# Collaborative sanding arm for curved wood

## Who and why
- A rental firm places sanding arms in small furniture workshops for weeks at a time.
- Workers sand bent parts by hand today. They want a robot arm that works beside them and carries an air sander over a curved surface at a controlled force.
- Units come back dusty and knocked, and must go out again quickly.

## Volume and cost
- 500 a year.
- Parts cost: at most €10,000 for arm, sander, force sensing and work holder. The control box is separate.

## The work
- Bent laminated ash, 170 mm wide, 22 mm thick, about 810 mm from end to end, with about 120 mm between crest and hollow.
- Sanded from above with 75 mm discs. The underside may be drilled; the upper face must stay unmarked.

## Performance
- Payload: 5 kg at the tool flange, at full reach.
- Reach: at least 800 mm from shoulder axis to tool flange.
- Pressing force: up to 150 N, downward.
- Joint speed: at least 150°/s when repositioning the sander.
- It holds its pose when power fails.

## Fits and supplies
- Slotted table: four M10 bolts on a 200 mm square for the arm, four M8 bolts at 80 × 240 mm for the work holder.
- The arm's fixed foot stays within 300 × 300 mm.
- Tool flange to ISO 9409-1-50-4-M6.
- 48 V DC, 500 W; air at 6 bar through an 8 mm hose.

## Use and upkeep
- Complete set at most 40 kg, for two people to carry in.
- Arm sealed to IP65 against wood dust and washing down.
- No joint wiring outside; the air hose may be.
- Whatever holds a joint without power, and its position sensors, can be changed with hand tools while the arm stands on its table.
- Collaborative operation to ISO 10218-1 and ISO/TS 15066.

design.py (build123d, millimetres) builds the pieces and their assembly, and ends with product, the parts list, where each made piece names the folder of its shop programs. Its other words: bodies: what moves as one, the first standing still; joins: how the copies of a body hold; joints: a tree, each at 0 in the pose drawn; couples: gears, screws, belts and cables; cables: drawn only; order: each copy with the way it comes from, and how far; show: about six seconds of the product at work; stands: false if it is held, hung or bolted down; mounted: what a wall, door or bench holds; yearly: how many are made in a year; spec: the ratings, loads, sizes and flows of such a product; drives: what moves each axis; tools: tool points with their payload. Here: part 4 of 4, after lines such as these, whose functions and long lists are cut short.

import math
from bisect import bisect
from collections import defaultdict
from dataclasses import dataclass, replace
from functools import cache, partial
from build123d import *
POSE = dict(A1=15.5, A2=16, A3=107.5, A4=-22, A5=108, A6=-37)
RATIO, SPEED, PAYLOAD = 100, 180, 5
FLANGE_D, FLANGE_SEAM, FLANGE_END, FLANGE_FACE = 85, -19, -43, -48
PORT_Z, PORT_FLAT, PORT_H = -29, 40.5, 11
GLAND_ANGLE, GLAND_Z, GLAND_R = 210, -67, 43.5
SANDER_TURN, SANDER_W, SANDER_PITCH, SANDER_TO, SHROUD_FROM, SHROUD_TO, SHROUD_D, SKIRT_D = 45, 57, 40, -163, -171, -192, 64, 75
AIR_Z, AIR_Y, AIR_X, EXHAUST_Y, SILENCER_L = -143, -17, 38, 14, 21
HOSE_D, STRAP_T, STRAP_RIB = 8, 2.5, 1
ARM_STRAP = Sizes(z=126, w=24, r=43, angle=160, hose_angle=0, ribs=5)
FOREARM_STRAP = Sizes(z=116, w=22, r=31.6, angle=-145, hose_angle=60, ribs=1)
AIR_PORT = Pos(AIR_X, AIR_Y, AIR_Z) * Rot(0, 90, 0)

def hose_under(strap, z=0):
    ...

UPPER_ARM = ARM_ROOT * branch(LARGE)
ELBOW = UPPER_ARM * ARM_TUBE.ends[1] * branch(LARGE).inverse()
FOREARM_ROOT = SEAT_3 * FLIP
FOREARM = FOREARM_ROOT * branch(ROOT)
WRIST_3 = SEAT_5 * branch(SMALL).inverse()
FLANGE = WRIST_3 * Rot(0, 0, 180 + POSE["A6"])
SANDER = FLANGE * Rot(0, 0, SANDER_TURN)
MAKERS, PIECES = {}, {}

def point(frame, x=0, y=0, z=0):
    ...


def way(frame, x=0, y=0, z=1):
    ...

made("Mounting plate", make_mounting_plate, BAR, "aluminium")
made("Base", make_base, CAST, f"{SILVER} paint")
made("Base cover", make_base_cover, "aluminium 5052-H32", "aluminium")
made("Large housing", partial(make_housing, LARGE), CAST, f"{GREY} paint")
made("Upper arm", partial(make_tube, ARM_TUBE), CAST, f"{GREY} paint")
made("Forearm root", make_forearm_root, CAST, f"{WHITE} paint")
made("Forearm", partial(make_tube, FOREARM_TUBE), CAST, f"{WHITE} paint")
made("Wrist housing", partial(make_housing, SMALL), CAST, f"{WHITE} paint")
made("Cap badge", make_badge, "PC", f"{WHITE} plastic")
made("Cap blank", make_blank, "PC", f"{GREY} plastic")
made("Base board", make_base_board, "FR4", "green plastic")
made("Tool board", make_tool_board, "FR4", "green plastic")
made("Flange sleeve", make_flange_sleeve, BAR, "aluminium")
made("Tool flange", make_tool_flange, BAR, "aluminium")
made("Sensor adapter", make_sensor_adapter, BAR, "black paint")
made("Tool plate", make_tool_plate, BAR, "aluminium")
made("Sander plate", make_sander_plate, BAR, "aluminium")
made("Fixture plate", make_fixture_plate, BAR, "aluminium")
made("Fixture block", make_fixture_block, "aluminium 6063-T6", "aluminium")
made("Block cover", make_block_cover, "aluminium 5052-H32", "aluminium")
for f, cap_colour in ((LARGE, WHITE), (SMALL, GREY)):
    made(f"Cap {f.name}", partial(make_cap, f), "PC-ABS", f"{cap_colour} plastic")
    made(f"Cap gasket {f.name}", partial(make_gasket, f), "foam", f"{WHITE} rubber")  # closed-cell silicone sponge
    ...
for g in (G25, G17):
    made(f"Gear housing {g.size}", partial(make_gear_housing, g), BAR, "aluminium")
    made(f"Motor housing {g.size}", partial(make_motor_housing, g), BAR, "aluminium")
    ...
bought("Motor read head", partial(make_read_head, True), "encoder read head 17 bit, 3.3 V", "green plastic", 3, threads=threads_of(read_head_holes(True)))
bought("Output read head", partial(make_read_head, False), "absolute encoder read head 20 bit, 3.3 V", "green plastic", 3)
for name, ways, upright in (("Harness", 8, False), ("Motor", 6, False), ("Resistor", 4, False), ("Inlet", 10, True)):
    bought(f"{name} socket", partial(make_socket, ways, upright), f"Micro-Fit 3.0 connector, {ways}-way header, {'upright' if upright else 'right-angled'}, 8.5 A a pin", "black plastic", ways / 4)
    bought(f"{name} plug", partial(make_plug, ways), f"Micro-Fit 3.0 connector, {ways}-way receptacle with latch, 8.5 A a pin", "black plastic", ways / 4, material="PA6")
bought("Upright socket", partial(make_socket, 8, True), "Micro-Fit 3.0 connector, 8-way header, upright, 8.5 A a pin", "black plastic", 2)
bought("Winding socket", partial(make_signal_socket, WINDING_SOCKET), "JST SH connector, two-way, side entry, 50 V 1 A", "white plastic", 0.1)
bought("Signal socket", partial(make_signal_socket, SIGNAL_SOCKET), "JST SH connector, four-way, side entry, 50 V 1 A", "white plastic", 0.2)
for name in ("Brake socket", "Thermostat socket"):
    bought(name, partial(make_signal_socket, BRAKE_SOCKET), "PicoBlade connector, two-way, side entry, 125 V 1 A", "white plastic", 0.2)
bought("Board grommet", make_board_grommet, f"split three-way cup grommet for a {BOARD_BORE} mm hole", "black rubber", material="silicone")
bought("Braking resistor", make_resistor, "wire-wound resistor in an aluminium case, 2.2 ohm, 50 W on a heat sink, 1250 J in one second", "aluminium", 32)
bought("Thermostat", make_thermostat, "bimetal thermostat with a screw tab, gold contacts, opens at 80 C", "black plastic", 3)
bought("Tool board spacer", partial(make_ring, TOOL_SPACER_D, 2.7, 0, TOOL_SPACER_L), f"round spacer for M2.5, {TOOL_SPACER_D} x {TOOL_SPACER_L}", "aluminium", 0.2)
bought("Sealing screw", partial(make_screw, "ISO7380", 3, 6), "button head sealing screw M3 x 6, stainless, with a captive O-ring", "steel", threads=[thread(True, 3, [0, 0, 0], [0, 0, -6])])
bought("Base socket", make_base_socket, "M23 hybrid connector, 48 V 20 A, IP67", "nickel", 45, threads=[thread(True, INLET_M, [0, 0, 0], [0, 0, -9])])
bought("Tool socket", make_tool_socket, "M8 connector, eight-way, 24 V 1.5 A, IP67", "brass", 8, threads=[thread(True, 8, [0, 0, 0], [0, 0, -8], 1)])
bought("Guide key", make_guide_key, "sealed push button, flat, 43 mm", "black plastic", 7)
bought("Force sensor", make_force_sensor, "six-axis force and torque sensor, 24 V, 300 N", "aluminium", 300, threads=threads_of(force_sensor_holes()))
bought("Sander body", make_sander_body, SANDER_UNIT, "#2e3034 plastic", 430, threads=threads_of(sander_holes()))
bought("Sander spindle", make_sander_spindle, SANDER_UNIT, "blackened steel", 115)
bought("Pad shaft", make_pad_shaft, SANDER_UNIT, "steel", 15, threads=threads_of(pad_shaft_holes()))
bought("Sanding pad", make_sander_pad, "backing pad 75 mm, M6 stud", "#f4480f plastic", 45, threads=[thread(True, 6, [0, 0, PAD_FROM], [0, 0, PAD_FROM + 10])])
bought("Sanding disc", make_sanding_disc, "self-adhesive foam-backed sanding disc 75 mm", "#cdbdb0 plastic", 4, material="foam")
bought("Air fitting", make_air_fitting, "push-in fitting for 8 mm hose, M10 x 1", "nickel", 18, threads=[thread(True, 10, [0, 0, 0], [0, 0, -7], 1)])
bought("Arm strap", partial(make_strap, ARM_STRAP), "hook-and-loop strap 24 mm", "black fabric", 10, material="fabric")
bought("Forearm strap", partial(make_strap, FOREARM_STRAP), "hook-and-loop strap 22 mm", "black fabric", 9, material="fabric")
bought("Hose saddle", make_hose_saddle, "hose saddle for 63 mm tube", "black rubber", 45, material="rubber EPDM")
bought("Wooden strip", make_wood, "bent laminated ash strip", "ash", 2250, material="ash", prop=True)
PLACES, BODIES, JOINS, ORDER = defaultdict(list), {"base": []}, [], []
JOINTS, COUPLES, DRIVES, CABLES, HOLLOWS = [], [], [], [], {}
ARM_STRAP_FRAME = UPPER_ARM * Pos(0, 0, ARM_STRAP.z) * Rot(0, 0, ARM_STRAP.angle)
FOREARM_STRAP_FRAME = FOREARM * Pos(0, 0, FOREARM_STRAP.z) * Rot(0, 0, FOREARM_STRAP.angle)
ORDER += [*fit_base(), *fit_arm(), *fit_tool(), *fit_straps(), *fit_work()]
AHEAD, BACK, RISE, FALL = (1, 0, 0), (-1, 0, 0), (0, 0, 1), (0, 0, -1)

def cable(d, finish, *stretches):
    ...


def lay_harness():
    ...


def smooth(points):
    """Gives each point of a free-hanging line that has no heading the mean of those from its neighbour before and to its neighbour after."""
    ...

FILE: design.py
def lay_outside_lines():
    gland = FLANGE * Rot(0, 0, GLAND_ANGLE)
    cable(4.5, "#5b6063 rubber", smooth([("flange", FLANGE, (PORT_FLAT + 10, 0, PORT_Z), AHEAD), ("flange", FLANGE, (67, 5, -46)), ("flange", FLANGE, (61, 20, -69)), ("flange", FLANGE, (33, 40, -77)),
                                         ("flange", FLANGE, (-8, 46, -76)), ("flange", FLANGE, (-42, 30, -74)), ("flange", gland, (48, -36, -71)), ("flange", gland, (61, -17, -68)), ("flange", gland, (GLAND_R, 0, GLAND_Z), BACK)]))
    cable(HOSE_D, "black rubber", smooth([
        ("base", Pos(), (-232, 260, 4), (0, -1, 0)), ("base", Pos(), (-222, 110, 50)), ("upper arm", UPPER_ARM, (-55, 65, -38)), ("upper arm", UPPER_ARM, (-57, 25, 45)),
        *(("upper arm", ARM_STRAP_FRAME, hose_under(ARM_STRAP, z), RISE) for z in (-14, 14)), ("upper arm", UPPER_ARM, (-52, 22, 200)), ("upper arm", UPPER_ARM, (-57, 43, 280)),
        ("upper arm", ELBOW, (12, -80, 84)), ("upper arm", ELBOW, (-44, -74, 12)), ("forearm", FOREARM_ROOT, (-62, -48, 40)), ("forearm", FOREARM_ROOT, (-8, -68, 78)), ("forearm", FOREARM_ROOT, (63, -60, 89)),
        ("forearm", FOREARM, (-12, -48, 62)), *(("forearm", FOREARM_STRAP_FRAME, hose_under(FOREARM_STRAP, z), RISE) for z in (-12, 12)), ("forearm", FOREARM, (42, -50, 182)),
        ("hand", WRIST_3, (92, 56, 134)), ("hand", WRIST_3, (11, 83, 117)), ("hand", WRIST_3, (-58, 68, 88)), ("hand", WRIST_3, (-104, 47, 46)),
        ("flange", FLANGE, (116, 66, -8)), ("flange", FLANGE, (112, 79, -66)), ("flange", SANDER, (104, -15, -122)), ("flange", SANDER, (AIR_X + 13, AIR_Y, AIR_Z), BACK)]))


lay_harness()
lay_outside_lines()

SANDING_PATH = (
    (12.1, 14.3, 107.6, -21.4, 109.5, -33.4), (7.9, 12.3, 107.7, -21.2, 109.9, -29.1), (3.2, 10.8, 107.2, -21.5, 109.2, -24.1), (-2.3, 9.9, 106.3, -22.5, 106.1, -18.7),
    (-8.1, 10, 104.7, -23.3, 101.3, -13.1), (-13.7, 10.9, 102.6, -23.4, 95.8, -7.9), (-19.6, 12.8, 99.8, -22.6, 89.2, -2.1), (-19.3, 17.5, 93.5, -21, 89.2, -2.4),
    (-13.8, 15.8, 96.3, -22, 95.8, -7.8), (-8.6, 15, 98.3, -22, 101.3, -12.6), (-3.2, 15, 99.8, -21.4, 106.2, -17.8), (1.9, 15.8, 100.8, -20.5, 109.3, -22.8),
    (7.5, 17.6, 101.4, -20.2, 110.2, -28.6), (12.3, 20.1, 101, -20.7, 109.2, -33.6), (15.9, 22.6, 100.1, -22.3, 106.8, -37.4), (18.4, 24.6, 99.3, -25.1, 103.1, -40),
    (20.1, 26.1, 99, -29.5, 97.9, -41.7), (21.1, 27.4, 98.8, -35, 91.7, -42.8), (23.4, 23.4, 105.4, -37.5, 91.6, -45.1), (22.3, 22, 105.5, -31.6, 97.6, -44),
    (20.6, 20.3, 105.8, -26.8, 102.7, -42.2), (18.3, 18.3, 106.6, -23.9, 106.1, -39.9),
)
CLEAR_OF_THE_WORK = ((15.5, 8, 102, -22, 108, -37), (50, -8, 85, 15, 70, 0), (-25, 0, 90, -50, 110, -70), (15.5, 8, 102, -22, 108, -37))
SPIN, CREEP = 720, 45


def go_to(angles, seconds, **more):
    return {"move": {**{axis: round(angle - POSE[axis], 1) for axis, angle in zip(POSE, angles)}, **more}, "seconds": seconds, "steady": bool(more)}


SHOW = [*(go_to(angles, 0.18, sander=SPIN * k, pad=(CREEP - SPIN) * k) for k, angles in enumerate((*SANDING_PATH, POSE.values()), 1)),
        *(go_to(angles, seconds) for angles, seconds in zip((*CLEAR_OF_THE_WORK, POSE.values()), (0.3, 0.6, 0.8, 0.5, 0.3)))]


def copies(piece):
    shape = MAKERS[piece]()
    return [place * shape for place in PLACES[piece]]


if __name__ == "__main__":
    assembly = Compound(children=[
        *copies("Base"),  # Base
        *copies("Base board"),  # Base board
        *copies("Base cover"),  # Base cover
        *copies("Block cover"),  # Block cover
        *copies("Blue ring large"),  # Blue ring large
        *copies("Blue ring small"),  # Blue ring small
        *copies("Cap badge"),  # Cap badge
        *copies("Cap blank"),  # Cap blank
        *copies("Cap gasket large"),  # Cap gasket large
        *copies("Cap gasket small"),  # Cap gasket small
        *copies("Cap large"),  # Cap large
        *copies("Cap small"),  # Cap small
        *copies("Centre tube 17"),  # Centre tube 17
        *copies("Centre tube 25"),  # Centre tube 25
        *copies("Clamp band large"),  # Clamp band large
        *copies("Clamp band small"),  # Clamp band small
        *copies("Drive board"),  # Drive board
        *copies("Drive board large"),  # Drive board large
        *copies("Encoder bracket large"),  # Encoder bracket large
        *copies("Encoder bracket small"),  # Encoder bracket small
        *copies("Fixture block"),  # Fixture block
        *copies("Fixture plate"),  # Fixture plate
        *copies("Flange sleeve"),  # Flange sleeve
        *copies("Forearm"),  # Forearm
        *copies("Forearm root"),  # Forearm root
        *copies("Gear housing 17"),  # Gear housing 17
        *copies("Gear housing 25"),  # Gear housing 25
        *copies("Inner clamp large"),  # Inner clamp large
        *copies("Inner clamp small"),  # Inner clamp small
        *copies("Large housing"),  # Large housing
        *copies("Motor housing 17"),  # Motor housing 17
        *copies("Motor housing 25"),  # Motor housing 25
        *copies("Mounting plate"),  # Mounting plate
        *copies("Outer clamp large"),  # Outer clamp large
        *copies("Outer clamp small"),  # Outer clamp small
        *copies("Output flange large"),  # Output flange large
        *copies("Output flange small"),  # Output flange small
        *copies("Output plate large"),  # Output plate large
        *copies("Output plate small"),  # Output plate small
        *copies("Rear shield 17"),  # Rear shield 17
        *copies("Rear shield 25"),  # Rear shield 25
        *copies("Rotor shaft 17"),  # Rotor shaft 17
        *copies("Rotor shaft 25"),  # Rotor shaft 25
        *copies("Sander plate"),  # Sander plate
        *copies("Sensor adapter"),  # Sensor adapter
        *copies("Tool board"),  # Tool board
        *copies("Tool flange"),  # Tool flange
        *copies("Tool plate"),  # Tool plate
        *copies("Upper arm"),  # Upper arm
        *copies("Wrist housing"),  # Wrist housing
        *copies("Air fitting"),  # Air fitting
        *copies("Arm strap"),  # Arm strap
        *copies("Base socket"),  # Base socket
        *copies("Board grommet"),  # Board grommet
        *copies("Brake hub large"),  # Brake hub large
        *copies("Brake hub small"),  # Brake hub small
        *copies("Brake large"),  # Brake large
        *copies("Brake small"),  # Brake small
        *copies("Brake socket"),  # Brake socket
        *copies("Braking resistor"),  # Braking resistor
        *copies("Button screw M3x8"),  # Button screw M3x8
        *copies("Cap screw M2.5x10"),  # Cap screw M2.5x10
        *copies("Cap screw M2.5x16"),  # Cap screw M2.5x16
        *copies("Cap screw M2.5x8"),  # Cap screw M2.5x8
        *copies("Cap screw M2x12"),  # Cap screw M2x12
        *copies("Cap screw M3x12"),  # Cap screw M3x12
        *copies("Cap screw M3x16"),  # Cap screw M3x16
        *copies("Cap screw M3x20"),  # Cap screw M3x20
        *copies("Cap screw M3x25"),  # Cap screw M3x25
        *copies("Cap screw M3x30"),  # Cap screw M3x30
        *copies("Cap screw M3x5"),  # Cap screw M3x5
        *copies("Cap screw M3x6"),  # Cap screw M3x6
        *copies("Cap screw M4x16"),  # Cap screw M4x16
        *copies("Cap screw M4x20"),  # Cap screw M4x20
        *copies("Cap screw M4x25"),  # Cap screw M4x25
        *copies("Cap screw M5x12"),  # Cap screw M5x12
        *copies("Cap screw M5x16"),  # Cap screw M5x16
        *copies("Cap screw M5x20"),  # Cap screw M5x20
        *copies("Cap screw M8x20"),  # Cap screw M8x20
        *copies("Cap screw M8x25"),  # Cap screw M8x25
        *copies("Circular spline 17"),  # Circular spline 17
        *copies("Circular spline 25"),  # Circular spline 25
        *copies("Diamond pin 3x8"),  # Diamond pin 3x8
        *copies("Dowel 2x10"),  # Dowel 2x10
        *copies("Dowel 3x10"),  # Dowel 3x10
        *copies("Dowel 3x8"),  # Dowel 3x8
        *copies("Dowel 4x10"),  # Dowel 4x10
        *copies("Dowel 4x12"),  # Dowel 4x12
        *copies("Dowel 6x10"),  # Dowel 6x10
        *copies("Dowel 6x20"),  # Dowel 6x20
        *copies("Flexspline 17"),  # Flexspline 17
        *copies("Flexspline 25"),  # Flexspline 25
        *copies("Force sensor"),  # Force sensor
        *copies("Forearm strap"),  # Forearm strap
        *copies("Guide key"),  # Guide key
        *copies("Harness plug"),  # Harness plug
        *copies("Harness socket"),  # Harness socket
        *copies("Hose saddle"),  # Hose saddle
        *copies("Hub grommet large"),  # Hub grommet large
        *copies("Hub grommet small"),  # Hub grommet small
        *copies("Inlet plug"),  # Inlet plug
        *copies("Inlet socket"),  # Inlet socket
        *copies("Lead grommet 1.5x3x4.5"),  # Lead grommet 1.5x3x4.5
        *copies("Lead grommet 1.5x3x6"),  # Lead grommet 1.5x3x6
        *copies("Lead grommet 3x4.5x6"),  # Lead grommet 3x4.5x6
        *copies("Lead grommet 4x5.5x4.5"),  # Lead grommet 4x5.5x4.5
        *copies("Lip seal large"),  # Lip seal large
        *copies("Lip seal small"),  # Lip seal small
        *copies("Motor bearing large inner"),  # Motor bearing large inner
        *copies("Motor bearing large outer"),  # Motor bearing large outer
        *copies("Motor bearing small inner"),  # Motor bearing small inner
        *copies("Motor bearing small outer"),  # Motor bearing small outer
        *copies("Motor code ring large"),  # Motor code ring large
        *copies("Motor code ring small"),  # Motor code ring small
        *copies("Motor plug"),  # Motor plug
        *copies("Motor read head"),  # Motor read head
        *copies("Motor socket"),  # Motor socket
        *copies("O-ring 46x1"),  # O-ring 46x1
        *copies("O-ring 59x1"),  # O-ring 59x1
        *copies("O-ring 64x1"),  # O-ring 64x1
        *copies("O-ring 74x1"),  # O-ring 74x1
        *copies("O-ring 84x1"),  # O-ring 84x1
        *copies("O-ring 95x1.5"),  # O-ring 95x1.5
        *copies("Output code ring large"),  # Output code ring large
        *copies("Output code ring small"),  # Output code ring small
        *copies("Output read head"),  # Output read head
        *copies("Pad shaft"),  # Pad shaft
        *copies("Resistor plug"),  # Resistor plug
        *copies("Resistor socket"),  # Resistor socket
        *copies("Roller bearing large inner"),  # Roller bearing large inner
        *copies("Roller bearing large outer"),  # Roller bearing large outer
        *copies("Roller bearing small inner"),  # Roller bearing small inner
        *copies("Roller bearing small outer"),  # Roller bearing small outer
        *copies("Rotor 17"),  # Rotor 17
        *copies("Rotor 25"),  # Rotor 25
        *copies("Sander body"),  # Sander body
        *copies("Sander spindle"),  # Sander spindle
        *copies("Sanding disc"),  # Sanding disc
        *copies("Sanding pad"),  # Sanding pad
        *copies("Sealing screw"),  # Sealing screw
        *copies("Set screw M2.5x3"),  # Set screw M2.5x3
        *copies("Shaft seal large"),  # Shaft seal large
        *copies("Shaft seal small"),  # Shaft seal small
        *copies("Shim 45.8x50"),  # Shim 45.8x50
        *copies("Shim 55x60.9"),  # Shim 55x60.9
        *copies("Shim 60.8x66"),  # Shim 60.8x66
        *copies("Shim 84x89.9"),  # Shim 84x89.9
        *copies("Signal socket"),  # Signal socket
        *copies("Spacer M3x10x6"),  # Spacer M3x10x6
        *copies("Spacer M3x12x6"),  # Spacer M3x12x6
        *copies("Spacer M3x20x3"),  # Spacer M3x20x3
        *copies("Spacer M3x8x6"),  # Spacer M3x8x6
        *copies("Stator 17"),  # Stator 17
        *copies("Stator 25"),  # Stator 25
        *copies("Sunk screw M3x8"),  # Sunk screw M3x8
        *copies("Sunk screw M5x16"),  # Sunk screw M5x16
        *copies("Sunk screw M6x16"),  # Sunk screw M6x16
        *copies("Thermostat"),  # Thermostat
        *copies("Thermostat socket"),  # Thermostat socket
        *copies("Thrust washer 25x31.8"),  # Thrust washer 25x31.8
        *copies("Thrust washer 30x36.8"),  # Thrust washer 30x36.8
        *copies("Tool board spacer"),  # Tool board spacer
        *copies("Tool socket"),  # Tool socket
        *copies("Tube bearing large inner"),  # Tube bearing large inner
        *copies("Tube bearing large outer"),  # Tube bearing large outer
        *copies("Tube bearing small inner"),  # Tube bearing small inner
        *copies("Tube bearing small outer"),  # Tube bearing small outer
        *copies("Tube seal large"),  # Tube seal large
        *copies("Tube seal small"),  # Tube seal small
        *copies("Upright socket"),  # Upright socket
        *copies("Wave generator 17"),  # Wave generator 17
        *copies("Wave generator 25"),  # Wave generator 25
        *copies("Wave spring large"),  # Wave spring large
        *copies("Wave spring small"),  # Wave spring small
        *copies("Winding socket"),  # Winding socket
        *copies("Wooden strip"),  # Wooden strip
    ])

product = {
    "name": "Six-axis collaborative arm with force sensor and air sander",
    "yearly": 500,
    "pieces": {name: PIECES[name] for name in PLACES},
    "bodies": BODIES,
    "joins": JOINS,
    "joints": JOINTS,
    "couples": COUPLES,
    "drives": DRIVES,
    "tools": [{"on": "Tool flange-1", "at": point(FLANGE, z=FLANGE_FACE), "payload_kg": PAYLOAD}],
    # 48 V, 10.5 A from the control box, which plans each move within that: base socket, base board (15 A fuse), then the red and black leads from each drive board to the next, and on to the tool board.
    # The inlet's plug has ten ways and the harness's eight, so the two cannot change places on the base board.
    # Behind the fuse a chopper holds the bus at 53 V through the braking resistor, also if the cable is pulled or the fuse opens. It takes 1260 W; A1, A2 and A3 together return 1200 W and 220 J at the most.
    # It has two switches in series, each with its own comparator, so one that sticks leaves the resistor cold. The thermostat beside the resistor lies in stop channel 1, by two single wires.
    # Fieldbus (CAN FD, a crystal at each node) and both stop channels (24 V from the control box, which ramps the axes down before it drops them): the blue lead beside them.
    # Channel 1 cuts the gate drivers' 12 V and the brake's upper switch; channel 2 shuts the drivers down and opens the brake's lower switch. The controller reads both back
    # through dividers of its own, so a pin that is driven high lifts neither channel above 0.25 V.
    # Each motor (large 11.8 A, and 17 A at peak; wrist 3.3 and 5.9 A): the bridge of its own drive board, by the orange lead, two pins a phase.
    # Each winding's PT1000: an input of that board, by the yellow lead; a thermistor lies beside the bridge. The controller stops the arm at 110 C in a winding, 90 C at a bridge, or an open lead.
    # Each brake (48 V, 0.13 A): a 0.5 A fuse and both switches on that board, by the white lead. Two buttons under each cap, held together, lift it by hand while the drives are cut.
    # 3.3 V, 0.3 A, made on each drive board: both read heads and the guide key, by grey leads. Hand guiding and collision sensing go by the motor currents and the two encoders.
    # 24 V, 1 A, made on the tool board: the tool socket, and from there the force sensor by the outside lead. Air at 6 bar, from the control box's valve: the sander, by the black hose.
    # The leads are loose, fine-stranded cores. Those through a joint are threaded once, get their second plug, and stay with it. The centre plug passes its board's bore.
    # The other plug is pulled under the neighbour's cap and follows out through the branch; at the base and the tool flange it comes out on a service loop.
    "cables": CABLES,
    "order": ORDER,
    "show": SHOW,
    "stands": False,
    "mounted": ["Mounting plate-1", "Fixture block-1"],
    "spec": {"grams": 33000, "volts": 48, "watts": 500, "ip": 65, "mates": [["Tool flange-1", "PCD 50"]],
             "loads": [{"on": "Sander body-1", "newtons": 150, "way": way(SANDER), "at": point(SANDER, z=SHROUD_TO)}],
             "flows": [{"of": "air", "bar": 6, "in": point(SANDER * AIR_PORT, z=12), "out": point(SANDER * AIR_PORT, z=-6), "bore": 5}]},
}
